We build small automatic assembly machines and keep them running under service contracts, so repairs are at our cost.
We need a low-profile pneumatic rotary actuator with a flange output that swings tooling between two positions.

1. Swing: 45 degrees. Each end position must be adjustable by at least 5 degrees either way, from outside.
2. Torque at the table: 2.8 N m at 5.5 bar after friction. Speed: 180 degrees/s.
3. Payload: 3.6 kg of tooling centred on the axis. The table must also take 200 N sideways, 27 mm above the tool face, or 370 N pressed straight down at its centre.
4. At both ends the tooling must stand without play while air is on, and it must land softly.
5. Supply: dry, filtered air, normally 5.5 bar and at most 7, from a 5/2 valve through two 1/4 in tubes. We stock fittings with 1/8 NPT threads. There is no electricity at the station.
6. Tool face: four 1/4-20 threads on a 90 mm circle, and two holes for 1/4 in dowels on an 86 mm circle, 45 degrees from the threads.
7. Base: four 1/4-20 threads on a 57 x 66 mm rectangle, and two holes for 1/4 in dowels 66 mm apart.
8. Room: tool face at most 50 mm above the machine's plate. The whole unit, with fittings but without tubes, within 200 x 115 mm; beyond the edge of the table it may rise to 70 mm.
9. Mass: at most 1.6 kg.
10. Our fitters must be able to renew the moving air seals with the unit bolted down and its table on.
11. Indoor use, with dust and light oil mist.
12. Volume: 1,200 a year. This is a mid-priced product: cost matters, but so do repairs.

We expect a maker with general machining, gear cutting, grinding, heat treatment, sheet metal and assembly, and with outside suppliers for castings, mouldings, coatings and standard pneumatic parts.

The designer's answer:

## Low height and no play choose the drive

The table needs 2.8 N m under a tool face at most 50 mm high. A vane could give the torque, but its seals have corners and lie under the table, so renewing them means taking the table off. A rack and pinion keeps round seals in bores that open at the ends of the body.

One rack or two? On a pinion of 10 mm pitch radius, a single rack needs (2.8 + 0.05) / 0.010 = 285 N net. With 26 N of seal drag and 90 percent efficiency that is 346 N of air, or a 28.3 mm bore at 5.5 bar. With 4.2 mm walls the tool face would stand at 50.7 mm. A larger pinion would win the height back, but a single rack resting on its stop leaves the pinion free within the tooth clearance.

Two racks, one each side of the pinion, solve both. The bores are 21 mm, with their axes 37.6 mm apart. At an end position one rack rests on its stop while air still pushes the other, and the pinion is clamped between them.

## Both pistons must push both ways

If each port fed only one end of its own bore, one piston would drive and drag the other: (190 x 0.9 - 52) x 0.010 - 0.05 = 1.1 N m. So each port feeds the near end of its own bore and the far end of the other. The torque becomes 2 x (190 x 0.9 - 26) x 0.010 - 0.05 = 2.8 N m at 5.5 bar, and 3.7 N m at 7 bar, both rounded down.

The passages are drilled square to the faces. Two 5.6 mm galleries run under the pinion from the port end and meet two 3.3 mm holes from the stop end. One hole meets its gallery end to end. The other lies high up and is reached by a riser, which a pressed 4 mm steel ball closes; 7 bar puts 8.5 N on it. Milled channels in the stop plate then pass below and above its middle screw, so the two lines never cross.

## One wide bearing inside the table's thickness

At a stop both racks push the pinion the same way: 2 x 242 = 485 N at 7 bar, 20.3 mm below the bearing's middle, or 9.8 N m. The 200 N side load acts 35.4 mm above it and gives 7.1 N m. Against the racks' push it brings the tilting moment to 17 N m; with their push it brings the radial load to 685 N.

A second bearing under the pinion would shorten the lever, but the galleries fill that space, from 2.1 to 7.7 mm above the base, and the pinion's pocket starts at 9.1. I use one preloaded, sealed four-point bearing, 50.8 x 63.5 x 6.35 mm, rated at 3 kN static radial. It lies wholly within the table's 12.7 mm, so it adds no height: 29.4 of body, 1.3 of gap and 12.7 of table make 43.4 mm.

The races slide on by hand and keep their preload. Two 42CrMo4 rings clamp them, each with six M3 screws. Tilting asks 4 x 17 / 0.0508 = 1.3 kN of the inner ring and 1.1 kN of the outer. A collar on the body forms a labyrinth with the outer ring, against dust.

## Teeth and racks

Twenty teeth of module 1 move the rack 0.175 mm a degree, so 45 degrees is 7.9 mm. A profile shift of 0.6 thickens the pinion's teeth at the pitch circle from 1.53 to 1.97 mm. With 242 N on one tip, 1.95 mm above a root 2.1 mm thick and 8.6 mm wide, bending is about 74 MPa. The pinion is case-hardened 16MnCr5. Its upper end is pressed into a broached opening in the table, so the teeth also carry the torque into the table.

Each rack is 42CrMo4, 84 mm long, with a U-cup and a split acetal wear band at each end. With the end plates off, turning the table by hand runs each seal and band out of the bore. A band needs 20.1 mm, and the 18 tooth gaps still mesh there.

## Ends that adjust and land softly

A 5/16-24 screw stops each rack. One turn shifts the end by 6 degrees; a lock nut and a thread sealing washer hold it. The screws stand 3.4 mm off the bores' axes, so each has a 10.6 mm head inside, which covers the whole of the shock absorber's plunger and also stops the screw from being backed out under pressure.

At 180 degrees/s a rack moves at 31 mm/s. Each rack holds a hydraulic cartridge, whose plunger stands 1.5 mm proud and works over the last 8.6 degrees, with 3.5 mm of stroke in reserve. I estimate a landing speed near 14 mm/s.

## Cut from bar

The body, table and end plates are 6061-T6, machined and hard anodised. At 1,200 a year, a die for a body that needs machining on nearly every face would save little. The bores are reamed before the pinion's pocket opens into them, so the reamer never crosses a gap. The racks, rings and stop screws are turned; the pinion is turned, hobbed, hardened and ground where it fits the table.

The bearing, shock absorbers, seals, flow controls and elbows are bought. The flow controls throttle the exhaust and set the speed. The only lines are two 1/4 in tubes, and the elbows swivel to suit them.

## Assembly and repair

1. The outer ring, bearing and inner ring go on the body.
2. The racks go in from the port end, before the table, because a rack with a piston at each end cannot pass the pinion. Each leading seal is fitted at the stop end, so its lip never crosses the pinion's opening.
3. Setting pins through the base hold the racks while the table and pinion come down into mesh. Six screws then go up through the body into the table.
4. The end plates follow, then nuts and fittings. Each plate has one dowel off mid-height, so it fits only its own end and one way up.

## Check against the brief

- **Swing and adjustment:** met. The stops can go outward by 10 degrees at one end and 19 at the other, and inward by more than 5.
- **Torque:** not yet shown. Over the free part of the swing the sum gives 2.86 N m at 5.5 bar against 2.8, on assumed friction and without the flow controls' back pressure. Over the last 8.6 degrees the shock absorber takes part of it. Friction and back pressure are to be measured; if they leave less than 2.8, the bores must grow.
- **Speed, payload and soft landing:** to be tested with 3.6 kg of tooling.
- **Side load:** 685 N radial against 3 kN. The bearing's tilting capacity and the rings' clamping force are to be tested.
- **Downward load, 370 N:** it passes from shoulder to race to body without loading the rings. The thrust rating is to be confirmed with the bearing's supplier.
- **No play at the ends:** met while air is on: at 5.5 bar the free rack still presses the teeth together with 190 x 0.9 - 26 = 145 N. With the air dumped, the table is free.
- **Interfaces and supply:** met as drawn. The tool face has its threads on 90 mm and its dowel holes on 86, 45 degrees apart; the base has 57 x 66 and 66 mm. Ports are 1/8 NPT; piston seals, fittings and tubes are rated at 10 bar, shock absorbers at 7. Tool screws may enter the table by its 12.7 mm and little more, as the body lies 1.3 mm below.
- **Room:** met. The tool face is at 43.4 mm (limit 50) and the table is 101.6 mm wide (115). The length is about 177 mm (200) with the stop screws fully out. The elbows reach about 60 mm (70), above the tool face, so overhanging tooling must clear them.
- **Mass:** estimated at 1.4 kg; to be weighed.
- **Seals renewed in place:** met, if the tooling can turn about 83 degrees either way (14.5 mm of rack), or 115 to change the wear bands too. The buyer has still to say whether it can. Removing the table does mean unbolting the unit, since its screws are reached from below.
- **Dust and oil mist:** to be tested. The machine's plate must not seal the two setting holes, which vent the gear room.
- **Cost:** not costed; to be worked out for 1,200 a year before release.

The weakest spots are the clamp rings. I estimate 565 MPa in them, and up to 740 if the screws run very freely, against a yield of about 750 at 30 HRC (bar this thick is only guaranteed 650). Their screws must therefore be tightened to 1 N m and no more. As 740 is still above the guaranteed 650, the rings need steel with a certified yield above 740, or a lower torque that still clamps the races has to be worked out, before release. The thinnest wall round a gallery is 1.2 mm, beside a screw access hole.

design.py (build123d, millimetres) builds the pieces and their assembly, and ends with product, the parts list, where each made piece names the folder of its shop programs. Its other words: bodies: what moves as one, the first standing still; joins: how the copies of a body hold; joints: a tree, each at 0 in the pose drawn; after: joints that move first; holds_by: the pair that keeps a setting, or hand, or load; flexible: thin and springy; stops: copies that meet at the end of a range; couples: gears, screws, belts and cables; followers: pushed along until they touch; order: each copy with the way it comes from, and how far; show: about six seconds of the product at work; comes_out: pulls right out; in_place: wound, tied or threaded where it sits; carries: the load of its use; yearly: how many are made in a year; spec: the ratings, loads, sizes and flows of such a product; drives: what moves each axis; tools: tool points with their payload. Part 1 of 2:

FILE: design.py
"""Low-profile pneumatic rotary table: two piston racks turn a pinion and its table through 45 degrees."""
import math

from build123d import *


# Threads: (major diameter, pitch, tap drill)
M3 = (3, 0.5, 2.5)
M4 = (4, 0.7, 3.3)
M12_FINE = (12, 1, 11)
UNC_1_4 = (6.35, 25.4 / 20, 5.1)  # 1/4-20 UNC
UNF_5_16 = (7.94, 25.4 / 24, 6.9)  # 5/16-24 UNF
NPT_1_8 = (9.94, 25.4 / 27, 8.7)  # 1/8-27 NPT port: 10.24 at its face, drawn parallel at the size that it has at the fitting's tip
NPT_STUD = (10.29, *NPT_1_8[1:])  # the same thread between the two bought fittings, drawn parallel at the pipe's size
NPT_TAPER, NPT_TAP_DEPTH = 1 / 16, 13.8  # the taper tap's tip lies this far under the face when the port is to gauge
M3_CLEAR, M4_CLEAR = 3.4, 4.5
DRILL_POINT = 118
EDGE = 0.4  # broken edges and lead-ins
MOUTH = 0.3  # chamfer at the mouth of a hole

# Body
BODY_L, BODY_W, BODY_H = 102, 76.2, 29.4
BORE_D, BORE_Y, BORE_Z = 21, 18.8, BODY_H / 2  # two cylinders
BORE_LEAD = 0.5
POCKET_D, POCKET_Z = 24.2, 9.1  # room for the pinion
MOUNT_X, MOUNT_Y, MOUNT_THREAD, MOUNT_DRILL = 28.5, 33, 9.5, 11.5  # base: four 1/4-20 threads
DOWEL_D, DOWEL_DEPTH = 6.37, 7.5  # slip-fit holes for 1/4 in dowels, in the base and in the table
DOWEL_DRILL = (6.1, 8.2)  # their drill and its depth
ACCESS_D = 6  # the outer ring's screws go in through the body

# Air passages, all square to the faces. Two galleries run from the port end under the pinion, and two narrower holes meet them from the stop end:
# the rear one in line, the front one high up and through a riser, so that each line reaches the other bore without crossing its fellow
GALLERY_D, GALLERY_Y, GALLERY_Z, GALLERY_END = 5.6, 7, 4.9, -14.4
LINK_D, LINK_Y, LINK_Z = M4[2], 5.9, 4.3
RISER_AT, RISER_NOTCH_D = (-15.2, -4.8), 5  # it is drilled from a notch in the hub's room
PLUG_D, PLUG_PRESS_D, PLUG_SUNK, PLUG_DEPTH, PLUG_DRILL = 4, 3.93, 2.1, 3, (3.7, 3.6)  # a pressed steel ball closes it
CHANNEL_W, CHANNEL_DEPTH, CHANNEL_END = 3, 2.5, (9.5, -130)  # a groove in the plate leads from each mouth to a place in the bore: radius, angle

# One O-ring at each end of a bore goes round the bore and its mouth, in a seat milled in the body
CORD, PORT_RING_ID, STOP_RING_ID = 1, 25.5, 32
RING_SEAT, SEAT_GROOVE = 0.75, 1.5
SEAT_BORE_R, SEAT_GALLERY_R, SEAT_LINK_R, SEAT_SCREW_R = 12, 4, 3.1, 6  # round the bore and the mouths, and clear of the middle screw

# End plates
PLATE_T, PLATE_CORNER, PLATE_EDGE = 8, 0.7, 0.15
PLATE_SCREWS = [(-33, 5.2), (33, 5.2), (-33, 24.2), (0, BORE_Z), (33, 24.2)]  # across, up
PLATE_SCREW_L, PLATE_BORE_D, PLATE_BORE_DEPTH = 12, 7.5, 4.2
PLATE_THREAD, PLATE_DRILL = 9.5, 11.5  # the middle screw's drill runs out into an access hole
PIN_D, PIN_L, PIN_Y, PIN_IN = 3, 8, 34, 5  # two dowel pins a plate, and their depth in the body
PIN_KEY = 2.5  # one of the two stands off mid-height, so that a plate can be screwed on only at its own end, and one way up
PIN_PRESS_D, PIN_SLIP_D, PIN_SLIP_DEPTH = 2.98, 3.1, 3.5  # tight in the body, free in the plate
PIN_DEPTH, PIN_DRILL_D, PIN_DRILL_PAST = PIN_IN + 0.2, 2.8, 0.8
PORT_Y = 15.9
STOP_Y, STOP_Z = 20.65, 17.6

# Pinion and racks
TEETH, PRESSURE_ANGLE = 20, 20
MODULE, SHIFT = 1, 0.6
BACKLASH = 0.04  # off the pinion's teeth, and again off the rack's
PITCH_R = MODULE * TEETH / 2
TIP_R, ROOT_R = PITCH_R + (SHIFT + 1) * MODULE, PITCH_R + (SHIFT - 1.25) * MODULE
TOOTH_PITCH = math.pi * MODULE
MM_PER_DEGREE = math.radians(PITCH_R)
SPLINE_D, SPLINE_PRESS, SPLINE_BORE = 22.8, 0.06, 19.75  # the pinion's upper end, and the table's hole before broaching
SPLINE_FLANK_PRESS = 0.015  # on each flank, so that the flanks carry the torque and the racks' side load
SPLINE_ROOM_R = (SPLINE_D - SPLINE_PRESS) / 2
PINION_Z = POCKET_Z + 0.4
RACK_D, RACK_L, RACK_FLAT_L, RACK_GAPS = 20.75, 84, 58, 18  # teeth enough to run each seal and wear band out of its bore for changing
RACK_PITCH_X = BORE_Y - PITCH_R - SHIFT * MODULE  # the middle line of the teeth, from the rack's axis
RACK_HARD_L = 28  # the teeth that work are hardened
SLOT_D, SLOT_W, SLOT_DEPTH, SLOT_X = 16, 2, 2, 3  # a driver rolls the rack by a slot in its port end, parallel to the teeth and on their side
TIMING_D = 3.1  # for a 3 mm setting pin through the base and the middle of each rack; the holes in the base then vent the gear room
SEAL_ID, SEAL_H, SEAL_LIP = 15, 3, 0.2  # U-cup
SEAL_AT, SEAL_GROOVE = 2, 3.5  # from the rack's end
BAND_ID, BAND_OD, BAND_W, BAND_GAP = 18, 20.95, 4, 1  # split wear band
BAND_AT, BAND_GROOVE = 7, 4.2

# Shock absorber: a plain low-speed cartridge, clamped on the flat floor of its pocket by a hollow lock screw
SHOCK_D, SHOCK_L, SHOCK_POCKET_D = 10, 28, 10.2
SHOCK_STROKE, SHOCK_ROD_D, SHOCK_ROD_L = 5, 3, 18
CUSHION = 1.5  # the plunger stands this far out of the rack: the last 8.6 degrees of a swing. The rest of its stroke is reserve, and lets the key into the lock screw
LOCK_L, LOCK_SUNK, LOCK_KEY, LOCK_TAP, LOCK_DRILL = 4, 0.5, 6, 6, 7.6
SHOCK_SUNK = LOCK_SUNK + LOCK_L
SHOCK_FLOOR = SHOCK_SUNK + SHOCK_L

# Table
TABLE_D, TABLE_T, TABLE_TOP = 101.6, 12.7, 43.4
TABLE_Z = TABLE_TOP - TABLE_T
TOOL_PCD, TOOL_SINK_D = 90, 7.1  # four 1/4-20 threads
DOWEL_PCD, DOWEL_ANGLE = 86, 45
HUB_D, RECESS_D, RELIEF_Z = 30, 82, 40  # the underside

# Sealed four-point thin-section ball bearing 2 x 2 1/2 x 1/4 in, and its two clamp rings
BEARING_ID, BEARING_OD, BEARING_W, BEARING_Z = 50.8, 63.5, 6.35, 31.8
BEARING_TOP = BEARING_Z + BEARING_W
BALL_D, BALLS, BALL_PCD = 3.18, 33, (BEARING_ID + BEARING_OD) / 2
RACE_GAP, BEARING_SEAL_T, BEARING_SEAL_SUNK, BEARING_SEAL_LIP = 0.6 * BALL_D, 0.7, 0.4, 0.15
SPIGOT_D, BEARING_SEAT_D = BEARING_ID - 0.03, BEARING_OD + 0.02  # both turned to 0.01 either way: the races slide on by hand, and keep their preload
INNER_SHOULDER_D, OUTER_SHOULDER_D = BEARING_ID + 3, BEARING_OD - 3
GUARD_D, GUARD_Z = OUTER_SHOULDER_D - 0.5, BEARING_Z - 0.5  # a collar on the deck centres the loose outer ring, and then forms a labyrinth with it
PILOT_PLAY = 0.06
HEEL, CLAMP_GAP = 1.6, 0.2  # each ring bears on its race and on a heel beyond its screws, and is relieved between them
OUTER_HEEL_GAP = 0.06  # half the bearing's tolerance on width: the screws close it elastically, and clamp a race from full width to 0.13 under
INNER_HEEL_GAP = 0.13  # the whole of that tolerance, since the inner ring is the stiffer one: it bears on its race before its heel lands
SPIGOT_TOP = BEARING_Z + 3.8
HUB_ROOM_D, HUB_ROOM_Z = HUB_D + 1.5, TABLE_Z - 0.5
RING_SCREWS = 6  # to each ring, tightened crosswise to 1 N m
INNER_PCD, INNER_SINK_D, INNER_SCREW_L = 44, 6.8, 10
INNER_Z, INNER_TOP = SPIGOT_TOP + INNER_HEEL_GAP, BEARING_TOP + 1.4
INNER_THREAD, INNER_DRILL, INNER_HEAD_D = 7.5, 8.5, 6.72
OUTER_PCD, OUTER_D, OUTER_Z, OUTER_T = 73.6, RECESS_D - 0.5, BEARING_Z - 1.5, 3.6
OUTER_SPREAD = 66.5  # four of its screws stand this far round from the body's length, so that their access holes clear the bores
RECESS_Z = OUTER_Z + OUTER_T + OUTER_HEEL_GAP
OUTER_BORE_D, OUTER_BORE_DEPTH, OUTER_SCREW_L = 6.1, 1.65, 8
OUTER_THREAD, OUTER_DRILL = 7, 7.8
# A dowel through the outer ring clocks the table. While the ring lies loose on the deck, the dowel's foot stands in a dimple and holds both
# over the access holes; the screws then draw it up clear. Two spots, under the table's rear overhang and on the base, line up there
RING_PIN_ANGLE, RING_PIN_Z, RING_PIN_DEPTH = 147, BODY_H + 0.25, 4.2
DIMPLE_D, DIMPLE_DEPTH = 3.2, 1
MARK_D, MARK_X, BODY_MARK_Y, TABLE_MARK_Y = 2, -8, 36, 43

# Stop screw, with its 1/2 in lock nut and thread sealing washer
STOP_L, STOP_TIP_D, STOP_TIP_L = 33.4, 6.35, 4
STOP_HEAD_D, STOP_HEAD_T, STOP_NECK_D, STOP_NECK_L = 10.6, 2.5, 6.5, 2  # inside the bore
STOP_SOCKET, STOP_SOCKET_PLAY, STOP_SOCKET_DEPTH, STOP_SOCKET_DRILL = 3, 0.04, 3, 3.8  # for a 3 mm hexagon key
NUT_AF, NUT_T = 12.7, 4.8
WASHER_D, WASHER_T, WASHER_WEB, WASHER_ID = 12.7, 1.3, 10, 7.5

# Flow control, along its stem from the plate's face
VALVE_IN, VALVE_OUT, VALVE_BLOCK, VALVE_COLLAR_D = 4.8, 6.2, 15, 12
VALVE_BOSS_D, VALVE_BOSS_TOP, VALVE_STEM_D = 13.5, 18.3, 10
VALVE_HEX, VALVE_HEX_T, VALVE_BORE = 12, 4.5, 5
VALVE_MID = VALVE_OUT + VALVE_BLOCK / 2

# Push-in elbow for 1/4 in tube, along its stud from the flow control's boss
ELBOW_IN, ELBOW_OUT, ELBOW_HEX, ELBOW_HEX_T = 4.5, 4.8, 11.1, 3
ELBOW_KNEE, ELBOW_D, ELBOW_BORE, ELBOW_SWIVEL = 21.3, 10.3, 4.5, (7, 5)
SOCKET_D, SOCKET_FROM, SOCKET_TO = 13, 6.8, 19.2
COLLAR_D, COLLAR_T, COLLAR_GAP, COLLAR_SLEEVE = 12, 1.8, 0.5, (8, 5)
COLLET_D, COLLET_L, COLLET_BITE, TAPE_T = 9.2, 2, 0.1, 0.1  # inside the elbow
TUBE_D, TUBE_BORE, TUBE_FROM = 6.35, 4.2, 6
BLUE_TUBE_L, RED_TUBE_L = 28, 22.5

LABEL_L, LABEL_H, LABEL_T, LABEL_R = 50.8, 25.4, 0.1, 2.5

TRAVEL, ADJUST = (-45, 0), 5  # each end can be set inward by this much, and further outward
TABLE_ANGLE = -12.5  # also the angle at which the unit is put together
RACKS_LEVEL = -360 / TEETH  # the table's angle at which the racks lie side by side
VALVE_LEAN = {-1: 28, 1: 13}  # front (-1) and rear (1): the banjos and the elbows swivel
VALVE_HEX_TURN = {-1: 0, 1: 0}
ELBOW_TURN = {-1: 39, 1: 4}
STUD_TURN = {-1: 0, 1: 20}
NUT_TURN = {-1: 10, 1: 0}
SIDES = (-1, 1)

BAR_RATED, BAR_MOST, EFFICIENCY = 5.5, 7, 0.9  # of teeth and wear bands
SEAL_DRAG, BEARING_DRAG = 13, 0.05  # N for each U-cup; N m for the bearing's preload and seals
PISTON_AREA = math.pi * BORE_D ** 2 / 4
PAYLOAD_KG, TABLE_SPEED = 3.6, 180

UP = (Align.CENTER, Align.CENTER, Align.MIN)
DOWN = (Align.CENTER, Align.CENTER, Align.MAX)
FLIP = Rot(180, 0, 0)


def polar(r, degrees):
    return r * math.cos(math.radians(degrees)), r * math.sin(math.radians(degrees))


def circle_of(pcd, count, start=0):
    return [polar(pcd / 2, start + 360 * k / count) for k in range(count)]


def point_of(d):
    """Length of a drill's point."""
    return d / 2 / math.tan(math.radians(DRILL_POINT / 2))


def turned(points):
    """A solid of revolution about Z from (radius, z) corners."""
    with BuildPart(mode=Mode.PRIVATE) as solid:
        with BuildSketch(Plane.XZ) as half:
            Polygon(*points, align=None)
        revolve(half.sketch, Axis.Z)
    return solid.part


def blind_hole(d, depth, drill, drill_depth, mouth=MOUTH):
    """The room of a tapped or reamed hole below z = 0: chamfered mouth, full size to depth, then the drill and its point."""
    rim = [(d / 2 + mouth, 0), (d / 2, -mouth)] if mouth else [(d / 2, 0)]
    step = [(d / 2, -depth), (drill / 2, -depth)] if drill < d else []
    return turned([(0, 0), *rim, *step, (drill / 2, -drill_depth), (0, -drill_depth - point_of(drill))])


def through_hole(d, depth, top=MOUTH, bottom=MOUTH):
    """The room of a hole from z = 0 down through depth, chamfered at both mouths."""
    return turned([(0, 0), (d / 2 + top, 0), (d / 2, -top), (d / 2, bottom - depth), (d / 2 + bottom, -depth), (0, -depth)])


def hexagon(across_flats, z, height):
    """A hexagon whose corners are turned off at both ends."""
    r, corner = across_flats / 2, across_flats / math.sqrt(3)
    drop = (corner - r + 0.3) * math.tan(math.radians(30))
    with BuildPart(mode=Mode.PRIVATE) as prism:
        with BuildSketch(Plane.XY.offset(z)) as outline:
            RegularPolygon(r, 6, major_radius=False)
        extrude(outline.sketch, height)
        add(turned([(0, z), (r - 0.2, z), (corner + 0.1, z + drop), (corner + 0.1, z + height - drop), (r - 0.2, z + height), (0, z + height)]), mode=Mode.INTERSECT)
    return prism.part


def loop_round(circles, inset=0):
    """A closed line, anticlockwise round circles (x, y, r) and hollow at those of negative r: start, middle, end and radius of each arc. Tangents join the arcs."""
    circles = [(x, y, r - inset) for x, y, r in circles]
    headings = [math.degrees(math.atan2(b[1] - a[1], b[0] - a[0]) - math.asin((b[2] - a[2]) / math.dist(a[:2], b[:2]))) for a, b in zip(circles, circles[1:] + circles[:1])]
    arcs = []
    for (x, y, r), comes, goes in zip(circles, headings[-1:] + headings, headings):
        turn = (goes - comes) % math.copysign(360, r)
        arcs.append((*[(x + dx, y + dy) for dx, dy in (polar(r, comes + share * turn - 90) for share in (0, 0.5, 1))], r))
    return arcs


def loop_face(circles, inset=0):
    arcs = loop_round(circles, inset)
    with BuildSketch(mode=Mode.PRIVATE) as loop:
        with BuildLine():
            for arc, following in zip(arcs, arcs[1:] + arcs[:1]):
                ThreePointArc(*arc[:3])
                Line(arc[2], following[0])
        make_face()
    return loop.sketch


def opposite(x, y, *rest):
    """A place on an end face, turned half round about the face's middle."""
    return -x, BODY_H - y, *rest


def rack_face(side, angle):
    """x of the stop face of the front (-1) or rear (1) rack at a table angle."""
    return -RACK_L / 2 - side * (angle - RACKS_LEVEL) * MM_PER_DEGREE


def on_table(x, y):
    """A place over the body, in the table's own coordinates."""
    return polar(math.hypot(x, y), math.degrees(math.atan2(y, x)) - TABLE_ANGLE)


def end_face(side):
    """The body's stop end (-1) or port end (1): x across, y up from the base, z outward."""
    return Plane((side * BODY_L / 2, 0, 0), x_dir=(0, side, 0), z_dir=(side, 0, 0))


BORES = [(s * BORE_Y, BORE_Z) for s in SIDES]
GALLERIES = [(s * GALLERY_Y, GALLERY_Z) for s in SIDES]
LINKS = [(-LINK_Y, LINK_Z), opposite(-LINK_Y, LINK_Z)]
PORT_SEATS = [[(s * BORE_Y, BORE_Z, SEAT_BORE_R), (s * GALLERY_Y, GALLERY_Z, SEAT_GALLERY_R)] for s in SIDES]
STOP_SEAT = [(BORE_Y, BORE_Z, SEAT_BORE_R), (0, BORE_Z, -SEAT_SCREW_R), (*LINKS[0], SEAT_LINK_R)]
STOP_SEATS = [STOP_SEAT, [opposite(*circle) for circle in STOP_SEAT]]
CHANNEL_Y, CHANNEL_Z = BORE_Y + polar(*CHANNEL_END)[0], BORE_Z + polar(*CHANNEL_END)[1]
CHANNELS = {-1: [(LINKS[0], (CHANNEL_Y, CHANNEL_Z)), (LINKS[1], opposite(CHANNEL_Y, CHANNEL_Z))],
            1: [((s * GALLERY_Y, GALLERY_Z), (s * CHANNEL_Y, CHANNEL_Z)) for s in SIDES]}
PINS = {end: [(-PIN_Y, BORE_Z), (PIN_Y, BORE_Z - end * PIN_KEY)] for end in SIDES}
PORTS = [(s * PORT_Y, BORE_Z) for s in SIDES]
STOPS = [(s * STOP_Y, STOP_Z) for s in SIDES]
MOUNTS = [(sx * MOUNT_X, sy * MOUNT_Y) for sx in SIDES for sy in SIDES]
BASE_DOWELS = [(0, s * MOUNT_Y) for s in SIDES]
INNER_HOLES = circle_of(INNER_PCD, RING_SCREWS)
OUTER_HOLES = [polar(OUTER_PCD / 2, half + a) for half in (0, 180) for a in (-OUTER_SPREAD, 0, OUTER_SPREAD)]
TABLE_RING_HOLES = [on_table(*hole) for hole in OUTER_HOLES]
RING_PIN = polar(OUTER_PCD / 2, RING_PIN_ANGLE)
TABLE_RING_PIN, TABLE_MARK, BODY_MARK = on_table(*RING_PIN), on_table(MARK_X, TABLE_MARK_Y), (MARK_X, BODY_MARK_Y)
TIMING_HOLES = [(rack_face(s, TABLE_ANGLE) + RACK_L / 2, s * BORE_Y) for s in SIDES]
TOOL_HOLES = circle_of(TOOL_PCD, 4)
TABLE_DOWELS = circle_of(DOWEL_PCD, 2, DOWEL_ANGLE)


def make_body():
    with BuildPart() as body:
        with BuildSketch(Plane.YZ) as section:
            Rectangle(BODY_W, BODY_H, align=(Align.CENTER, Align.MIN))
            chamfer(section.vertices(), EDGE)
        extrude(amount=BODY_L / 2, both=True)
        # Collar, shoulder and spigot for the bearing's inner race
        add(turned([(0, BODY_H), (GUARD_D / 2, BODY_H), (GUARD_D / 2, GUARD_Z - MOUTH), (GUARD_D / 2 - MOUTH, GUARD_Z), (INNER_SHOULDER_D / 2, GUARD_Z),
                    (INNER_SHOULDER_D / 2, BEARING_Z), (SPIGOT_D / 2, BEARING_Z), (SPIGOT_D / 2, SPIGOT_TOP - EDGE), (SPIGOT_D / 2 - EDGE, SPIGOT_TOP), (0, SPIGOT_TOP)]))
        # Room for the table's hub and for the pinion, which opens into both bores
        add(turned([(0, SPIGOT_TOP), (HUB_ROOM_D / 2 + EDGE, SPIGOT_TOP), (HUB_ROOM_D / 2, SPIGOT_TOP - EDGE), (HUB_ROOM_D / 2, HUB_ROOM_Z),
                    (POCKET_D / 2 + EDGE, HUB_ROOM_Z), (POCKET_D / 2, HUB_ROOM_Z - EDGE), (POCKET_D / 2, POCKET_Z), (0, POCKET_Z)]), mode=Mode.SUBTRACT)
        with Locations(Plane.XY.offset(SPIGOT_TOP)), Locations(*INNER_HOLES):
            add(blind_hole(M3[0], INNER_THREAD, M3[2], INNER_DRILL), mode=Mode.SUBTRACT)
        with Locations(Plane.XY.offset(BODY_H)):
            with Locations(*OUTER_HOLES):
                add(through_hole(ACCESS_D, BODY_H), mode=Mode.SUBTRACT)
            with Locations(RING_PIN):
                Cylinder(DIMPLE_D / 2, DIMPLE_DEPTH, align=DOWN, mode=Mode.SUBTRACT)
        # Base
        with Locations(*[Pos(x, y) * FLIP for x, y in MOUNTS]):
            add(blind_hole(UNC_1_4[0], MOUNT_THREAD, UNC_1_4[2], MOUNT_DRILL), mode=Mode.SUBTRACT)
        with Locations(*[Pos(x, y) * FLIP for x, y in BASE_DOWELS]):
            add(blind_hole(DOWEL_D, DOWEL_DEPTH, *DOWEL_DRILL), mode=Mode.SUBTRACT)
        with Locations(*TIMING_HOLES):
            Cylinder(TIMING_D / 2, BORE_Z, align=UP, mode=Mode.SUBTRACT)
        with Locations(BODY_MARK):
            Cone(MARK_D / 2, 0, MARK_D / 2, align=UP, mode=Mode.SUBTRACT)
        # O-ring seats: open pockets at the port end, grooves round an island at the stop end
        with BuildSketch(end_face(1)):
            for seat in PORT_SEATS:
                add(loop_face(seat))
        extrude(amount=-RING_SEAT, mode=Mode.SUBTRACT)
        with BuildSketch(end_face(-1)):
            for seat in STOP_SEATS:
                add(loop_face(seat))
                add(loop_face(seat, SEAT_GROOVE), mode=Mode.SUBTRACT)
            with Locations(*BORES):
                Circle(SEAT_BORE_R)
            with Locations(*LINKS):
                Circle(SEAT_LINK_R)
        extrude(amount=-RING_SEAT, mode=Mode.SUBTRACT)
        # Bores, screws and dowels of both ends
        for side in SIDES:
            with Locations(end_face(side)):
                with Locations(*BORES):
                    add(turned([(0, 0), (BORE_D / 2 + BORE_LEAD, 0), (BORE_D / 2 + BORE_LEAD, -RING_SEAT), (BORE_D / 2, -RING_SEAT - BORE_LEAD * math.sqrt(3)),
                                (BORE_D / 2, -BODY_L / 2), (0, -BODY_L / 2)]), mode=Mode.SUBTRACT)
                with Locations(*PLATE_SCREWS):
                    add(blind_hole(M4[0], PLATE_THREAD, M4[2], PLATE_DRILL), mode=Mode.SUBTRACT)
                with Locations(*PINS[side]):
                    add(blind_hole(PIN_PRESS_D, PIN_DEPTH, PIN_DRILL_D, PIN_DEPTH + PIN_DRILL_PAST), mode=Mode.SUBTRACT)
        # Galleries, their links to the stop end, and the riser with the seat of its ball
        with Locations(end_face(1)), Locations(*GALLERIES):
            add(blind_hole(GALLERY_D, 0, GALLERY_D, BODY_L / 2 - GALLERY_END, 0), mode=Mode.SUBTRACT)
        with Locations(end_face(-1)), Locations(*LINKS):
            add(blind_hole(LINK_D, 0, LINK_D, BODY_L / 2 + GALLERY_END, 0), mode=Mode.SUBTRACT)
        with Locations((*RISER_AT, HUB_ROOM_Z)):
            Cylinder(RISER_NOTCH_D / 2, SPIGOT_TOP - HUB_ROOM_Z, align=UP, mode=Mode.SUBTRACT)
            add(blind_hole(PLUG_PRESS_D, PLUG_DEPTH, *PLUG_DRILL, 0), mode=Mode.SUBTRACT)
            add(blind_hole(LINK_D, 0, LINK_D, HUB_ROOM_Z - LINK_Z, 0), mode=Mode.SUBTRACT)
    return body.part


def end_plate(side, thread, threaded):
    """Inner face on z = 0, lower edge on y = 0."""
    with BuildPart() as plate:
        with BuildSketch() as outline:
            Rectangle(BODY_W, BODY_H, align=(Align.CENTER, Align.MIN))
            chamfer(outline.vertices(), PLATE_CORNER)
        extrude(amount=PLATE_T)
        chamfer(plate.edges().group_by(Axis.Z)[0] + plate.edges().group_by(Axis.Z)[-1], PLATE_EDGE)
        with Locations(Plane.XY.offset(PLATE_T)):
            with Locations(*PLATE_SCREWS):
                CounterBoreHole(M4_CLEAR / 2, PLATE_BORE_D / 2, PLATE_BORE_DEPTH, PLATE_T)
            with Locations(*threaded):
                add(through_hole(thread[0], PLATE_T), mode=Mode.SUBTRACT)
        with Locations(*[Pos(x, y) * FLIP for x, y in PINS[side]]):
            add(blind_hole(PIN_SLIP_D, PIN_SLIP_DEPTH, PIN_DRILL_D, PIN_SLIP_DEPTH + PIN_DRILL_PAST), mode=Mode.SUBTRACT)
        with BuildSketch():
            for mouth, bore in CHANNELS[side]:
                SlotCenterPoint((Vector(mouth) + Vector(bore)) / 2, bore, CHANNEL_W)
        extrude(amount=CHANNEL_DEPTH, mode=Mode.SUBTRACT)
    return plate.part


def make_port_plate():
    return end_plate(1, NPT_1_8, PORTS)


def make_stop_plate():
    return end_plate(-1, UNF_5_16, STOPS)


BASE_R = PITCH_R * math.cos(math.radians(PRESSURE_ANGLE))
FILLET_R = ROOT_R + 0.3 * MODULE
FIRST_TOOTH = DOWEL_ANGLE  # a tooth points at each dowel hole


def flank(tip_r, tight=0, count=6):
    """Points (radius, degrees off the tooth's middle) of the involute, from the root fillet to tip_r; tight comes off the flank."""
    def involute(r):
        roll = math.sqrt(max(r * r / BASE_R ** 2 - 1, 0))
        return roll - math.atan(roll)
    thickness = TOOTH_PITCH / 2 + 2 * SHIFT * MODULE * math.tan(math.radians(PRESSURE_ANGLE)) - BACKLASH - 2 * tight
    half = thickness / 2 / PITCH_R + involute(PITCH_R)
    radii = [FILLET_R + (tip_r - FILLET_R) * k / (count - 1) for k in range(count)]
    return [(r, math.degrees(half - involute(r))) for r in radii]


def gear_outline(tip_r, tight=0):
    side, step = flank(tip_r, tight), 360 / TEETH
    with BuildSketch(mode=Mode.PRIVATE) as gear:
        with BuildLine():
            for k in range(TEETH):
                at = FIRST_TOOTH + k * step
                Spline(*[polar(r, at - a) for r, a in side])
                ThreePointArc(polar(tip_r, at - side[-1][1]), polar(tip_r, at), polar(tip_r, at + side[-1][1]))
                Spline(*[polar(r, at + a) for r, a in side[::-1]])
                ThreePointArc(polar(FILLET_R, at + side[0][1]), polar(ROOT_R, at + step / 2), polar(FILLET_R, at + step - side[0][1]))
        make_face()
    return gear.sketch


PINION_L, PINION_SHOULDER = TABLE_TOP - PINION_Z, TABLE_Z - PINION_Z
PINION_LEAD, SPLINE_LEAD, SPLINE_LEAD_L = 1.4, 0.2, 0.8
HUB_LEAD = (SPLINE_D - SPLINE_BORE) / 2  # in the table, over the whole depth of the spline's teeth


def make_pinion():
    with BuildPart() as pinion:
        extrude(gear_outline(TIP_R + 0.1), PINION_L)
        # The blank: a lead-in for the racks below; above, tips ground to fit the table, with a long lead-in
        add(turned([(0, 0), (TIP_R - PINION_LEAD, 0), (TIP_R, PINION_LEAD), (TIP_R, PINION_SHOULDER), (SPLINE_D / 2, PINION_SHOULDER),
                    (SPLINE_D / 2, PINION_L - SPLINE_LEAD_L), (SPLINE_D / 2 - SPLINE_LEAD, PINION_L), (0, PINION_L)]), mode=Mode.INTERSECT)
    return pinion.part


RECESS_DEPTH, SEAT_DEPTH, RELIEF_DEPTH = RECESS_Z - TABLE_Z, BEARING_TOP - TABLE_Z, RELIEF_Z - TABLE_Z


def make_table():
    """Underside on z = 0."""
    r = TABLE_D / 2
    with BuildPart() as table:
        with BuildSketch(Plane.XZ):
            Polygon((SPLINE_BORE / 2, TABLE_T), (SPLINE_BORE / 2, HUB_LEAD), (SPLINE_BORE / 2 + HUB_LEAD, 0), (HUB_D / 2 - EDGE, 0), (HUB_D / 2, EDGE),
                    (HUB_D / 2, RELIEF_DEPTH), (OUTER_SHOULDER_D / 2, RELIEF_DEPTH), (OUTER_SHOULDER_D / 2, SEAT_DEPTH), (BEARING_SEAT_D / 2, SEAT_DEPTH),
                    (BEARING_SEAT_D / 2, RECESS_DEPTH + EDGE), (BEARING_SEAT_D / 2 + EDGE, RECESS_DEPTH), (RECESS_D / 2, RECESS_DEPTH),
                    (RECESS_D / 2, MOUTH), (RECESS_D / 2 + MOUTH, 0), (r - EDGE, 0), (r, EDGE), (r, TABLE_T - EDGE), (r - EDGE, TABLE_T), align=None)
        revolve(axis=Axis.Z)
        extrude(gear_outline(SPLINE_ROOM_R, SPLINE_FLANK_PRESS), TABLE_T, mode=Mode.SUBTRACT)
        with Locations(Plane.XY.offset(TABLE_T)):
            with Locations(*TOOL_HOLES):
                add(through_hole(UNC_1_4[0], TABLE_T, top=(TOOL_SINK_D - UNC_1_4[0]) / 2), mode=Mode.SUBTRACT)
            with Locations(*TABLE_DOWELS):
                add(blind_hole(DOWEL_D, DOWEL_DEPTH, *DOWEL_DRILL), mode=Mode.SUBTRACT)
        with Locations(*[Pos(x, y, RECESS_DEPTH) * FLIP for x, y in TABLE_RING_HOLES]):
            add(blind_hole(M3[0], OUTER_THREAD, M3[2], OUTER_DRILL), mode=Mode.SUBTRACT)
        with Locations(Pos(*TABLE_RING_PIN, RECESS_DEPTH) * FLIP):
            add(blind_hole(PIN_SLIP_D, RING_PIN_DEPTH, PIN_DRILL_D, RING_PIN_DEPTH + PIN_DRILL_PAST), mode=Mode.SUBTRACT)
        with Locations(TABLE_MARK):
            Cone(MARK_D / 2, 0, MARK_D / 2, align=UP, mode=Mode.SUBTRACT)
    return table.part


INNER_T, INNER_PILOT_L, INNER_PILOT_D = INNER_TOP - INNER_Z, BEARING_TOP - INNER_Z, BEARING_ID - PILOT_PLAY
OUTER_LIP, OUTER_PILOT_D = BEARING_Z - OUTER_Z, BEARING_OD + PILOT_PLAY


def make_inner_ring():
    """Its pilot enters the inner race, and its flange clamps the race on the body's shoulder; its heel, round the bore, lands on the spigot and limits its dishing."""
    bore, pilot, rim = HUB_ROOM_D / 2, INNER_PILOT_D / 2, INNER_SHOULDER_D / 2
    with BuildPart() as ring:
        with BuildSketch(Plane.XZ):
            Polygon((bore + MOUTH, 0), (bore + HEEL, 0), (bore + HEEL + CLAMP_GAP, CLAMP_GAP), (pilot - EDGE, CLAMP_GAP), (pilot, CLAMP_GAP + EDGE),
                    (pilot, INNER_PILOT_L), (rim, INNER_PILOT_L), (rim, INNER_T - MOUTH),
                    (rim - MOUTH, INNER_T), (bore + MOUTH, INNER_T), (bore, INNER_T - MOUTH), (bore, MOUTH), align=None)
        revolve(axis=Axis.Z)
        with Locations(Plane.XY.offset(INNER_T)), Locations(*INNER_HOLES):
            CounterSinkHole(M3_CLEAR / 2, INNER_SINK_D / 2, INNER_T, 90)
    return ring.part


def make_outer_ring():
    """Its bore takes the outer race, and its lip draws the race up against the table's shoulder; its heel, round the rim, bears on the floor of the recess."""
    lip, pilot, rim = OUTER_SHOULDER_D / 2, OUTER_PILOT_D / 2, OUTER_D / 2
    relief = OUTER_T - CLAMP_GAP
    with BuildPart() as ring:
        with BuildSketch(Plane.XZ):
            Polygon((lip + MOUTH, 0), (rim - MOUTH, 0), (rim, MOUTH), (rim, OUTER_T - MOUTH), (rim - MOUTH, OUTER_T), (rim - HEEL, OUTER_T),
                    (rim - HEEL - CLAMP_GAP, relief), (pilot + EDGE, relief), (pilot, relief - EDGE), (pilot, OUTER_LIP), (lip, OUTER_LIP), (lip, MOUTH), align=None)
        revolve(axis=Axis.Z)
        with Locations(*[Pos(x, y) * FLIP for x, y in OUTER_HOLES]):
            CounterBoreHole(M3_CLEAR / 2, OUTER_BORE_D / 2, OUTER_BORE_DEPTH, OUTER_T)
        with Locations(Pos(*RING_PIN) * FLIP):
            add(blind_hole(PIN_PRESS_D, 0, PIN_PRESS_D, OUTER_T), mode=Mode.SUBTRACT)
    return ring.part


RACK_GROOVES = [(at if near else RACK_L - at - width, width, d) for near in (True, False)
                for at, width, d in ((SEAL_AT, SEAL_GROOVE, SEAL_ID), (BAND_AT, BAND_GROOVE, BAND_ID))]  # start, width, root diameter
RACK_LEAD = 0.6


def make_piston_rack():
    """Stop face on z = 0, teeth toward +x, a tooth at the middle."""
    tip, root = RACK_PITCH_X + MODULE, RACK_PITCH_X - 1.25 * MODULE

    def half_gap(x):
        return (TOOTH_PITCH / 2 + BACKLASH) / 2 + (x - RACK_PITCH_X) * math.tan(math.radians(PRESSURE_ANGLE))

    with BuildPart() as rack:
        Cylinder(RACK_D / 2, RACK_L, align=UP)
        chamfer(rack.edges().filter_by(GeomType.CIRCLE), RACK_LEAD)
        for start, width, d in RACK_GROOVES:
            with BuildSketch(Plane.XY.offset(start)):
                Circle(RACK_D)
                Circle(d / 2, mode=Mode.SUBTRACT)
            extrude(amount=width, mode=Mode.SUBTRACT)
        with BuildSketch(Plane.XZ):
            with Locations((tip, RACK_L / 2)):
                Rectangle(RACK_D, RACK_FLAT_L, align=(Align.MIN, Align.CENTER))
            with Locations((0, RACK_L / 2)), GridLocations(1, TOOTH_PITCH, 1, RACK_GAPS):
                Polygon((root, -half_gap(root)), (tip, -half_gap(tip)), (tip, half_gap(tip)), (root, half_gap(root)), align=None)
        extrude(amount=RACK_D, both=True, mode=Mode.SUBTRACT)
        with Locations(FLIP):
            add(blind_hole(M12_FINE[0], LOCK_TAP, M12_FINE[2], LOCK_DRILL), mode=Mode.SUBTRACT)
        Cylinder(SHOCK_POCKET_D / 2, SHOCK_FLOOR, align=UP, mode=Mode.SUBTRACT)
        with Locations((0, 0, RACK_L / 2)):
            Cylinder(TIMING_D / 2, 2 * RACK_D, rotation=(90, 0, 0), mode=Mode.SUBTRACT)
        with Locations((SLOT_X, 0, RACK_L - SLOT_DEPTH + SLOT_D / 2)):
            Cylinder(SLOT_D / 2, SLOT_W, rotation=(0, 90, 0), mode=Mode.SUBTRACT)
    return rack.part


STOP_THREAD = (STOP_HEAD_T + STOP_NECK_L, STOP_L - STOP_TIP_L)
STOP_TIP_EDGE = 0.6


def stop_screw_outline():
    """(radius, z) from the tip to the head's face on z = 0, before the relief is cut."""
    head, thread, tip = STOP_HEAD_D / 2, UNF_5_16[0] / 2, STOP_TIP_D / 2
    return [(tip - STOP_TIP_EDGE, STOP_L), (tip, STOP_L - STOP_TIP_EDGE), (tip, STOP_THREAD[1]), (thread, STOP_THREAD[1] - (thread - tip)),
            (thread, STOP_HEAD_T + STOP_NECK_L / 2), (head, STOP_HEAD_T + STOP_NECK_L / 2), (head, MOUTH), (head - MOUTH, 0)]


def make_stop_screw():
    with BuildPart() as screw:
        with BuildSketch(Plane.XZ):
            Polygon((0, 0), *stop_screw_outline()[::-1], (0, STOP_L), align=None)
            with Locations((STOP_NECK_D / 2, STOP_HEAD_T + STOP_NECK_L / 2)):  # a round relief between thread and head
                SlotOverall(STOP_HEAD_D, STOP_NECK_L, align=(Align.MIN, Align.CENTER), mode=Mode.SUBTRACT)
        revolve(axis=Axis.Z)
        with Locations((0, 0, STOP_L)):
            add(blind_hole(STOP_SOCKET, 0, STOP_SOCKET, STOP_SOCKET_DRILL, 0), mode=Mode.SUBTRACT)
        with BuildSketch(Plane.XY.offset(STOP_L)):
            RegularPolygon((STOP_SOCKET + STOP_SOCKET_PLAY) / 2, 6, major_radius=False)
        extrude(amount=-STOP_SOCKET_DEPTH, mode=Mode.SUBTRACT)
    return screw.part


# Bought parts

def bearing_race(inside, outside):
    with BuildPart() as race:
        with BuildSketch(Plane.XZ) as section:
            with Locations(((inside + outside) / 4, BEARING_W / 2)):
                Rectangle((outside - inside) / 2, BEARING_W)
            chamfer(section.vertices(), 0.4)
            with Locations((BALL_PCD / 2, BEARING_W / 2)):
                Circle(BALL_D * 0.51, mode=Mode.SUBTRACT)
        revolve(axis=Axis.Z)
    return race.part


def make_inner_race():
    return bearing_race(BEARING_ID, BALL_PCD - RACE_GAP)


def make_outer_race():
    return bearing_race(BALL_PCD + RACE_GAP, BEARING_OD)


def make_bearing_balls():
    with BuildPart() as balls:
        with BuildSketch(Plane.XZ), Locations((BALL_PCD / 2, BEARING_W / 2 + BALL_D * 0.2)):
            Rectangle(BALL_D * 0.35, BALL_D * 0.8)  # the cage
        revolve(axis=Axis.Z)
        with Locations((0, 0, BEARING_W / 2)), PolarLocations(BALL_PCD / 2, BALLS):
            Sphere(BALL_D / 2)
    return balls.part


def make_bearing_seal():
    """It sits in the outer race, and its lip, drawn free, runs on the inner one."""
    inside, outside = (BALL_PCD - RACE_GAP) / 2 - BEARING_SEAL_LIP, (BALL_PCD + RACE_GAP) / 2
    return turned([(inside, 0), (outside, 0), (outside, BEARING_SEAL_T), (BALL_PCD / 2, BEARING_SEAL_T), (inside, BEARING_SEAL_T / 3)])


def make_piston_seal():
    """Heel on z = 0, lips toward +z, drawn free."""
    inside, outside = SEAL_ID / 2, BORE_D / 2
    mid = (inside + outside) / 2
    return turned([(inside + 0.1, 0), (outside - 0.1, 0), (outside - 0.1, 0.4 * SEAL_H), (outside + SEAL_LIP, 0.85 * SEAL_H), (outside - 0.3, SEAL_H),
                   (mid + 0.9, SEAL_H), (mid + 0.3, 0.45 * SEAL_H), (mid - 0.3, 0.45 * SEAL_H), (mid - 0.9, SEAL_H),
                   (inside + 0.3, SEAL_H), (inside - SEAL_LIP, 0.85 * SEAL_H), (inside + 0.1, 0.4 * SEAL_H)])


def make_wear_band():
    with BuildPart() as band:
        with BuildSketch():
            Circle(BAND_OD / 2)
            Circle(BAND_ID / 2, mode=Mode.SUBTRACT)
            Rectangle(BAND_GAP, BAND_OD, align=(Align.CENTER, Align.MIN), mode=Mode.SUBTRACT)
        extrude(amount=BAND_W)
    return band.part


def make_shock_body():
    """Nose on z = 0, tail toward +z."""
    with BuildPart() as shock:
        Cylinder(SHOCK_D / 2, SHOCK_L, align=UP)
        chamfer(shock.edges().filter_by(GeomType.CIRCLE), EDGE)
        Cylinder(SHOCK_ROD_D / 2 + 0.02, SHOCK_ROD_L - CUSHION - SHOCK_SUNK + SHOCK_STROKE, align=UP, mode=Mode.SUBTRACT)
    return shock.part


def make_shock_plunger():
    with BuildPart() as rod:
        Cylinder(SHOCK_ROD_D / 2, SHOCK_ROD_L, align=UP)
        chamfer(rod.edges().filter_by(GeomType.CIRCLE), 0.15)
    return rod.part


def make_shock_lock_screw():
    """The hexagon goes right through, and the plunger through it."""
    with BuildPart() as screw:
        Cylinder(M12_FINE[0] / 2, LOCK_L, align=UP)
        chamfer(screw.edges().filter_by(GeomType.CIRCLE), 0.6)
        with BuildSketch():
            RegularPolygon(LOCK_KEY / 2, 6, major_radius=False)
        extrude(amount=LOCK_L, mode=Mode.SUBTRACT)
    return screw.part


def o_ring(seat):
    """As it lies against the wall of its seat; the cord is drawn free."""
    path = loop_face(seat, CORD / 2).wire()
    with BuildPart() as ring:
        with BuildSketch(Plane(path @ 0, z_dir=path % 0)) as cord:
            Circle(CORD / 2)
        sweep(cord.sketch, path)
    return ring.part


def make_bore_o_ring():
    return o_ring(PORT_SEATS[1])


def make_crossover_o_ring():
    return o_ring(STOP_SEAT)


def socket_screw(head, d, length, key, top, socket_depth):
    """head: (radius, z) corners from the shank's top outward and up to the top face."""
    tip = 0.12 * d
    with BuildPart() as screw:
        add(turned([(0, -length), (d / 2 - tip, -length), (d / 2, tip - length), *head, (0, top)]))
        with BuildSketch(Plane.XY.offset(top)):
            RegularPolygon(key / 2, 6, major_radius=False)
        extrude(amount=-socket_depth, mode=Mode.SUBTRACT)
    return screw.part


def make_plate_screw():  # ISO 4762 M4
    return socket_screw([(2, 0), (3.5, 0), (3.5, 3.6), (3.15, 4)], M4[0], PLATE_SCREW_L, 3, 4, 2.2)


def make_inner_ring_screw():  # ISO 10642 M3
    return socket_screw([(M3[0] / 2, (M3[0] - INNER_HEAD_D) / 2), (INNER_HEAD_D / 2, 0)], M3[0], INNER_SCREW_L, 2, 0, 1.3)


def make_outer_ring_screw():  # ISO 7380 M3
    return socket_screw([(1.5, 0), (2.85, 0), (2.85, 0.25), (2.6, 0.66), (2, 1.25), (1.2, 1.65)], M3[0], OUTER_SCREW_L, 2, 1.65, 1.1)


def make_passage_plug():  # steel ball
    with BuildPart() as ball:
        Sphere(PLUG_D / 2)
    return ball.part


def make_dowel_pin():  # ISO 2338
    with BuildPart() as pin:
        Cylinder(PIN_D / 2, PIN_L, align=UP)
        chamfer(pin.edges().filter_by(GeomType.CIRCLE), MOUTH)
    return pin.part


def make_lock_nut():
    with BuildPart() as nut:
        add(hexagon(NUT_AF, 0, NUT_T))
        Hole(UNF_5_16[0] / 2)
    return nut.part


def make_sealing_washer():
    return sleeve(WASHER_D, WASHER_WEB, WASHER_T)


def make_sealing_washer_lip():
    """The rubber is drawn free: it is pressed into the thread and against plate and nut."""
    r, web, proud = WASHER_ID / 2, WASHER_WEB / 2, 0.15
    return turned([(r, 0.3 * WASHER_T), (r + 0.6, -proud), (web - 0.3, -proud), (web, 0), (web, WASHER_T),
                   (web - 0.3, WASHER_T + proud), (r + 0.6, WASHER_T + proud), (r, 0.7 * WASHER_T)])


def make_flow_control_stem():
    """The plate's face is z = 0. The hollow stem carries the needle, whose slotted end lies sunk in the hexagon."""
    r, end = NPT_1_8[0] / 2, VALVE_OUT + VALVE_BLOCK
    with BuildPart() as stem:
        add(turned([(0, -VALVE_IN), (r - 0.6, -VALVE_IN), (r, 0.6 - VALVE_IN), (r, VALVE_OUT - 2), (VALVE_COLLAR_D / 2 - 0.5, VALVE_OUT - 2),
                    (VALVE_COLLAR_D / 2 - 0.5, VALVE_OUT - 1), (VALVE_COLLAR_D / 2, VALVE_OUT - 0.8), (VALVE_COLLAR_D / 2, VALVE_OUT), (VALVE_STEM_D / 2, VALVE_OUT),
                    (VALVE_STEM_D / 2, end), (0, end)]))
        add(hexagon(VALVE_HEX, end, VALVE_HEX_T))
        with Locations((0, 0, -VALVE_IN)):
            Cylinder(VALVE_BORE / 2, VALVE_IN + VALVE_MID + 3, align=UP, mode=Mode.SUBTRACT)
        with Locations((0, 0, VALVE_MID)):
            Cylinder(VALVE_BORE / 2 - 0.5, VALVE_STEM_D + 1, rotation=(90, 0, 0), mode=Mode.SUBTRACT)
        with Locations((0, 0, end + VALVE_HEX_T)):
            Cylinder(3, 1, align=DOWN, mode=Mode.SUBTRACT)
            Box(5, 1, 2.2, align=DOWN, mode=Mode.SUBTRACT)
    return stem.part


def make_flow_control_body():
    """A banjo block round the stem, with a tapped boss toward +y."""
    boss = Plane((0, 0, VALVE_MID), z_dir=(0, 1, 0))
    with BuildPart() as block:
        with Locations((0, 0, VALVE_MID)):
            Box(VALVE_BLOCK, VALVE_BLOCK, VALVE_BLOCK)
        fillet(block.edges().filter_by(Axis.Z), 0.6)
        with Locations(boss):
            Cylinder(VALVE_BOSS_D / 2, VALVE_BOSS_TOP, align=UP)
        chamfer(block.faces().sort_by(Axis.Y)[-1].edges(), 0.5)
        with Locations((0, 0, VALVE_MID)):
            Cylinder(VALVE_STEM_D / 2, VALVE_BLOCK, mode=Mode.SUBTRACT)
            Cylinder(VALVE_STEM_D / 2 + 1.2, VALVE_BORE + 1, mode=Mode.SUBTRACT)
        with Locations(boss.offset(VALVE_BOSS_TOP)):
            Cylinder(NPT_STUD[0] / 2, ELBOW_IN + 3, align=DOWN, mode=Mode.SUBTRACT)
            Cylinder(VALVE_BORE / 2, VALVE_BOSS_TOP, align=DOWN, mode=Mode.SUBTRACT)
    return block.part


ELBOW_SEAT = ELBOW_OUT + ELBOW_HEX_T
COLLET_FROM = SOCKET_TO - COLLAR_SLEEVE[1]
COLLAR_END = SOCKET_TO + COLLAR_GAP + COLLAR_T
SOCKET_AXIS = Plane((0, 0, ELBOW_KNEE), x_dir=(0, 1, 0), z_dir=(1, 0, 0))


def make_elbow_stud():
    with BuildPart() as stud:
        with Locations((0, 0, ELBOW_OUT)):
            Cylinder(NPT_STUD[0] / 2, ELBOW_OUT + ELBOW_IN, align=DOWN)
        chamfer(stud.edges().sort_by(Axis.Z)[0], 0.6)
        add(hexagon(ELBOW_HEX, ELBOW_OUT, ELBOW_HEX_T))
        with Locations((0, 0, ELBOW_SEAT)):
            Cylinder(ELBOW_SWIVEL[0] / 2, ELBOW_SWIVEL[1], align=UP)
        Hole(ELBOW_BORE / 2)
    return stud.part


def make_elbow_body():
    """It swivels on the stud; the tube goes in from +x."""
    with BuildPart() as elbow:
        with Locations((0, 0, ELBOW_SEAT)):
            Cylinder(ELBOW_D / 2, ELBOW_KNEE - ELBOW_SEAT, align=UP)
        with Locations(SOCKET_AXIS):
            Sphere(ELBOW_D / 2)
            add(turned([(0, 0), (ELBOW_D / 2, 0), (ELBOW_D / 2, SOCKET_FROM), (SOCKET_D / 2 - 0.5, SOCKET_FROM), (SOCKET_D / 2, SOCKET_FROM + 0.5),
                        (SOCKET_D / 2, SOCKET_TO - 0.5), (SOCKET_D / 2 - 0.5, SOCKET_TO), (0, SOCKET_TO)]))
            add(turned([(0, -ELBOW_BORE / 2), (TUBE_BORE / 2, -ELBOW_BORE / 2), (TUBE_BORE / 2, TUBE_FROM), (TUBE_D / 2, TUBE_FROM), (TUBE_D / 2, COLLET_FROM - COLLAR_GAP),
                        (COLLET_D / 2, COLLET_FROM - COLLAR_GAP), (COLLET_D / 2, COLLET_FROM + COLLET_L), (COLLAR_SLEEVE[0] / 2, COLLET_FROM + COLLET_L),
                        (COLLAR_SLEEVE[0] / 2, SOCKET_TO), (0, SOCKET_TO)]), mode=Mode.SUBTRACT)
        with Locations((0, 0, ELBOW_SEAT)):
            Cylinder(ELBOW_SWIVEL[0] / 2, ELBOW_SWIVEL[1], align=UP, mode=Mode.SUBTRACT)
            Cylinder(ELBOW_BORE / 2, ELBOW_KNEE - ELBOW_SEAT, align=UP, mode=Mode.SUBTRACT)
    return elbow.part


def make_elbow_collar():
    """Along z, from the elbow's knee."""
    back = SOCKET_TO + COLLAR_GAP
    with BuildPart() as collar:
        with Locations((0, 0, back)):
            Cylinder(COLLAR_D / 2, COLLAR_T, align=UP)
        fillet(collar.edges().filter_by(GeomType.CIRCLE), 0.5)
        with Locations((0, 0, back)):
            Cylinder(COLLAR_SLEEVE[0] / 2, COLLAR_SLEEVE[1] + COLLAR_GAP, align=DOWN)
        with Locations((0, 0, COLLET_FROM)):  # the collet is caught in the elbow, and its claws bite into the tube
            Cylinder(COLLET_D / 2, COLLET_L, align=UP)
        add(turned([(0, COLLET_FROM), (TUBE_D / 2 - COLLET_BITE, COLLET_FROM), (TUBE_D / 2 - COLLET_BITE, COLLET_FROM + COLLET_L / 2),
                    (TUBE_D / 2, COLLET_FROM + COLLET_L), (TUBE_D / 2, COLLAR_END), (0, COLLAR_END)]), mode=Mode.SUBTRACT)
    return collar.part


def sleeve(outside, inside, length):
    with BuildPart() as part:
        with BuildSketch():
            Circle(outside / 2)
            Circle(inside / 2, mode=Mode.SUBTRACT)
        extrude(amount=length)
    return part.part


def make_blue_tube():
    return sleeve(TUBE_D, TUBE_BORE, BLUE_TUBE_L)


def make_red_tube():
    return sleeve(TUBE_D, TUBE_BORE, RED_TUBE_L)


def make_thread_tape():
    """All four pipe threads are taped; it is drawn only where it stands out, on the elbows"""
    return sleeve(NPT_STUD[0] + 2 * TAPE_T, NPT_STUD[0], ELBOW_OUT - 0.5)


def make_label():
    with BuildPart() as label:
        with BuildSketch():
            RectangleRounded(LABEL_L, LABEL_H, LABEL_R)
        extrude(amount=LABEL_T)
    return label.part

# Places

def along_x(x, side):
    """On a bore's axis: z toward the port plate, x toward the pinion."""
    return Plane((x, side * BORE_Y, BORE_Z), x_dir=(0, -side, 0), z_dir=(1, 0, 0)).location


STOP_X = {-1: rack_face(-1, TRAVEL[0]), 1: rack_face(1, TRAVEL[1])}
RACK_X = {s: rack_face(s, TABLE_ANGLE) for s in SIDES}
PLUNGER_OUT = {s: min(CUSHION, RACK_X[s] - STOP_X[s]) for s in SIDES}
RACK_AT = {s: along_x(RACK_X[s], s) for s in SIDES}
END_AT = {s: end_face(s).location for s in SIDES}
STOP_AT = {s: END_AT[-1] * Pos(-s * STOP_Y, STOP_Z) for s in SIDES}
VALVE_AT = {s: END_AT[1] * Pos(s * PORT_Y, BORE_Z, PLATE_T) * Rot(0, 0, -VALVE_LEAN[s]) for s in SIDES}
STUD_AT = {s: VALVE_AT[s] * Plane((0, VALVE_BOSS_TOP, VALVE_MID), x_dir=(0, 0, 1), z_dir=(0, 1, 0)).location for s in SIDES}
ELBOW_AT = {s: STUD_AT[s] * Rot(0, 0, ELBOW_TURN[s]) for s in SIDES}
SOCKET_AT = {s: ELBOW_AT[s] * SOCKET_AXIS.location for s in SIDES}
BEARING_SEAL_PLACES = [Pos(0, 0, BEARING_Z + BEARING_SEAL_SUNK), Pos(0, 0, BEARING_TOP - BEARING_SEAL_SUNK) * FLIP]
SEAL_PLACES = [Pos(0, 0, SEAL_AT + SEAL_GROOVE) * FLIP, Pos(0, 0, RACK_L - SEAL_AT - SEAL_GROOVE)]
BAND_PLACES = [Pos(0, 0, z + (BAND_GROOVE - BAND_W) / 2) for z in (BAND_AT, RACK_L - BAND_AT - BAND_GROOVE)]

if __name__ == "__main__":
    rack, seal, band, shock, plunger = make_piston_rack(), make_piston_seal(), make_wear_band(), make_shock_body(), make_shock_plunger()
    stop_screw, nut, washer, lip = make_stop_screw(), make_lock_nut(), make_sealing_washer(), make_sealing_washer_lip()
    stem, block, stud, elbow, collar, tape = make_flow_control_stem(), make_flow_control_body(), make_elbow_stud(), make_elbow_body(), make_elbow_collar(), make_thread_tape()
    bore_ring, crossover_ring, pin, bearing_seal, lock_screw = make_bore_o_ring(), make_crossover_o_ring(), make_dowel_pin(), make_bearing_seal(), make_shock_lock_screw()
    plate_screw, inner_screw, outer_screw = make_plate_screw(), make_inner_ring_screw(), make_outer_ring_screw()
    assembly = Compound(children=[
        Pos(0, 0, 0) * make_body(),  # Body-1
        END_AT[-1] * make_stop_plate(),  # Stop plate-1
        END_AT[1] * make_port_plate(),  # Port plate-1
        Pos(0, 0, TABLE_Z) * Rot(0, 0, TABLE_ANGLE) * make_table(),  # Table-1
        Pos(0, 0, PINION_Z) * Rot(0, 0, TABLE_ANGLE) * make_pinion(),  # Pinion-1
        Pos(0, 0, BEARING_Z) * make_inner_race(),  # Bearing inner race-1
        Pos(0, 0, BEARING_Z) * make_outer_race(),  # Bearing outer race-1
        Pos(0, 0, BEARING_Z) * make_bearing_balls(),  # Bearing balls-1
        *[place * bearing_seal for place in BEARING_SEAL_PLACES],  # Bearing seal
        Pos(0, 0, INNER_Z) * make_inner_ring(),  # Inner ring-1
        Pos(0, 0, OUTER_Z) * make_outer_ring(),  # Outer ring-1
        *[Pos(x, y, INNER_TOP - (INNER_SINK_D - INNER_HEAD_D) / 2) * inner_screw for x, y in INNER_HOLES],  # Inner ring screw
        *[Pos(x, y, OUTER_Z + OUTER_BORE_DEPTH) * FLIP * outer_screw for x, y in OUTER_HOLES],  # Outer ring screw
        *[RACK_AT[s] * rack for s in SIDES],  # Piston rack
        *[RACK_AT[s] * place * seal for s in SIDES for place in SEAL_PLACES],  # Piston seal
        *[RACK_AT[s] * place * band for s in SIDES for place in BAND_PLACES],  # Wear band
        *[RACK_AT[s] * Pos(0, 0, SHOCK_SUNK) * shock for s in SIDES],  # Shock absorber
        *[RACK_AT[s] * Pos(0, 0, -PLUNGER_OUT[s]) * plunger for s in SIDES],  # Shock plunger
        *[RACK_AT[s] * Pos(0, 0, LOCK_SUNK) * lock_screw for s in SIDES],  # Shock lock screw
        *[END_AT[1] * Pos(0, 0, -RING_SEAT / 2) * Rot(0, turn, 0) * bore_ring for turn in (180, 0)],  # Bore O-ring
        *[END_AT[-1] * Pos(0, BORE_Z, -RING_SEAT / 2) * Rot(0, 0, turn) * Pos(0, -BORE_Z) * crossover_ring for turn in (0, 180)],  # Crossover O-ring
        *[END_AT[e] * Pos(x, y, -PIN_IN) * pin for e in SIDES for x, y in PINS[e]],  # Dowel pin
        Pos(*RING_PIN, RING_PIN_Z) * pin,  # Dowel pin-5
        *[END_AT[e] * Pos(x, y, PLATE_T - PLATE_BORE_DEPTH) * plate_screw for e in SIDES for x, y in PLATE_SCREWS],  # Plate screw
        Pos(*RISER_AT, HUB_ROOM_Z - PLUG_SUNK) * make_passage_plug(),  # Passage plug-1
        *[STOP_AT[s] * Pos(0, 0, -BODY_L / 2 - STOP_X[s]) * stop_screw for s in SIDES],  # Stop screw
        *[STOP_AT[s] * Pos(0, 0, PLATE_T) * washer for s in SIDES],  # Sealing washer
        *[STOP_AT[s] * Pos(0, 0, PLATE_T) * lip for s in SIDES],  # Sealing washer lip
        *[STOP_AT[s] * Pos(0, 0, PLATE_T + WASHER_T) * Rot(0, 0, NUT_TURN[s]) * nut for s in SIDES],  # Lock nut
        *[VALVE_AT[s] * Rot(0, 0, VALVE_HEX_TURN[s]) * stem for s in SIDES],  # Flow control stem
        *[VALVE_AT[s] * block for s in SIDES],  # Flow control body
        *[STUD_AT[s] * Rot(0, 0, STUD_TURN[s]) * stud for s in SIDES],  # Elbow stud
        *[STUD_AT[s] * tape for s in SIDES],  # Thread tape
        *[ELBOW_AT[s] * elbow for s in SIDES],  # Elbow body
        *[SOCKET_AT[s] * collar for s in SIDES],  # Elbow collar
        SOCKET_AT[-1] * Pos(0, 0, TUBE_FROM) * make_blue_tube(),  # Blue tube-1
        SOCKET_AT[1] * Pos(0, 0, TUBE_FROM) * make_red_tube(),  # Red tube-1
        Pos(0, -BODY_W / 2, BODY_H / 2) * Rot(90, 0, 0) * make_label(),  # Label-1
    ])


def copies(name, *numbers):
    return [f"{name}-{n}" for n in numbers]


def every(name, count):
    return copies(name, *range(1, count + 1))


def thread(size, male, start, end):
    return {"male": male, "d": size[0], "pitch": size[1], "from": list(start), "to": list(end)}


def way_of(place, local=(0, 0, 1)):
    return [round(v, 4) for v in (place * Pos(*local)).position - place.position]


def thrust_at(bar):
    """N of the air on one piston."""
    return PISTON_AREA * bar / 10


def torque_at(bar):
    """N m at the table with both pistons pushing, less all friction, rounded down."""
    return math.floor(10 * (2 * (thrust_at(bar) * EFFICIENCY - 2 * SEAL_DRAG) * PITCH_R / 1000 - BEARING_DRAG)) / 10


def rack_steps(s):
    """The rack goes in from the port end without its leading seal, which would meet the window of the pinion's pocket lip first.
    It is pushed on until that groove stands out at the stop end, takes the seal, and draws it in heel first."""
    n = NUMBER[s]
    steps = [{"put": copies("Piston rack", n)},
             {"put": copies("Wear band", 2 * n - 1), "from": [-1, 0, 0], "travel": 20},
             {"put": copies("Wear band", 2 * n), "from": [1, 0, 0], "travel": 20},
             {"put": copies("Piston seal", 2 * n), "from": [1, 0, 0], "travel": 15},
             {"put": copies("Shock absorber", n) + copies("Shock plunger", n), "from": [-1, 0, 0], "travel": SHOCK_FLOOR + 10},
             {"put": copies("Shock lock screw", n), "from": [-1, 0, 0], "travel": 15}]
    pushed_on = {copy: [-SEAL_FITTING, 0, 0] for step in steps for copy in step["put"]}
    return [{"group": RACK_NAME[s], "steps": steps}, {"put": ["@" + RACK_NAME[s]], "from": [1, 0, 0], "travel": 110},
            {"put": copies("Piston seal", 2 * n - 1), "from": [-1, 0, 0], "travel": SEAL_FITTING + 15, "aside": pushed_on}]


SEAL_FITTING = 16
ALUMINIUM, PINION_STEEL, SCREW_STEEL = "aluminium 6061-T6", "case-hardening steel 16MnCr5", "stainless steel 420"
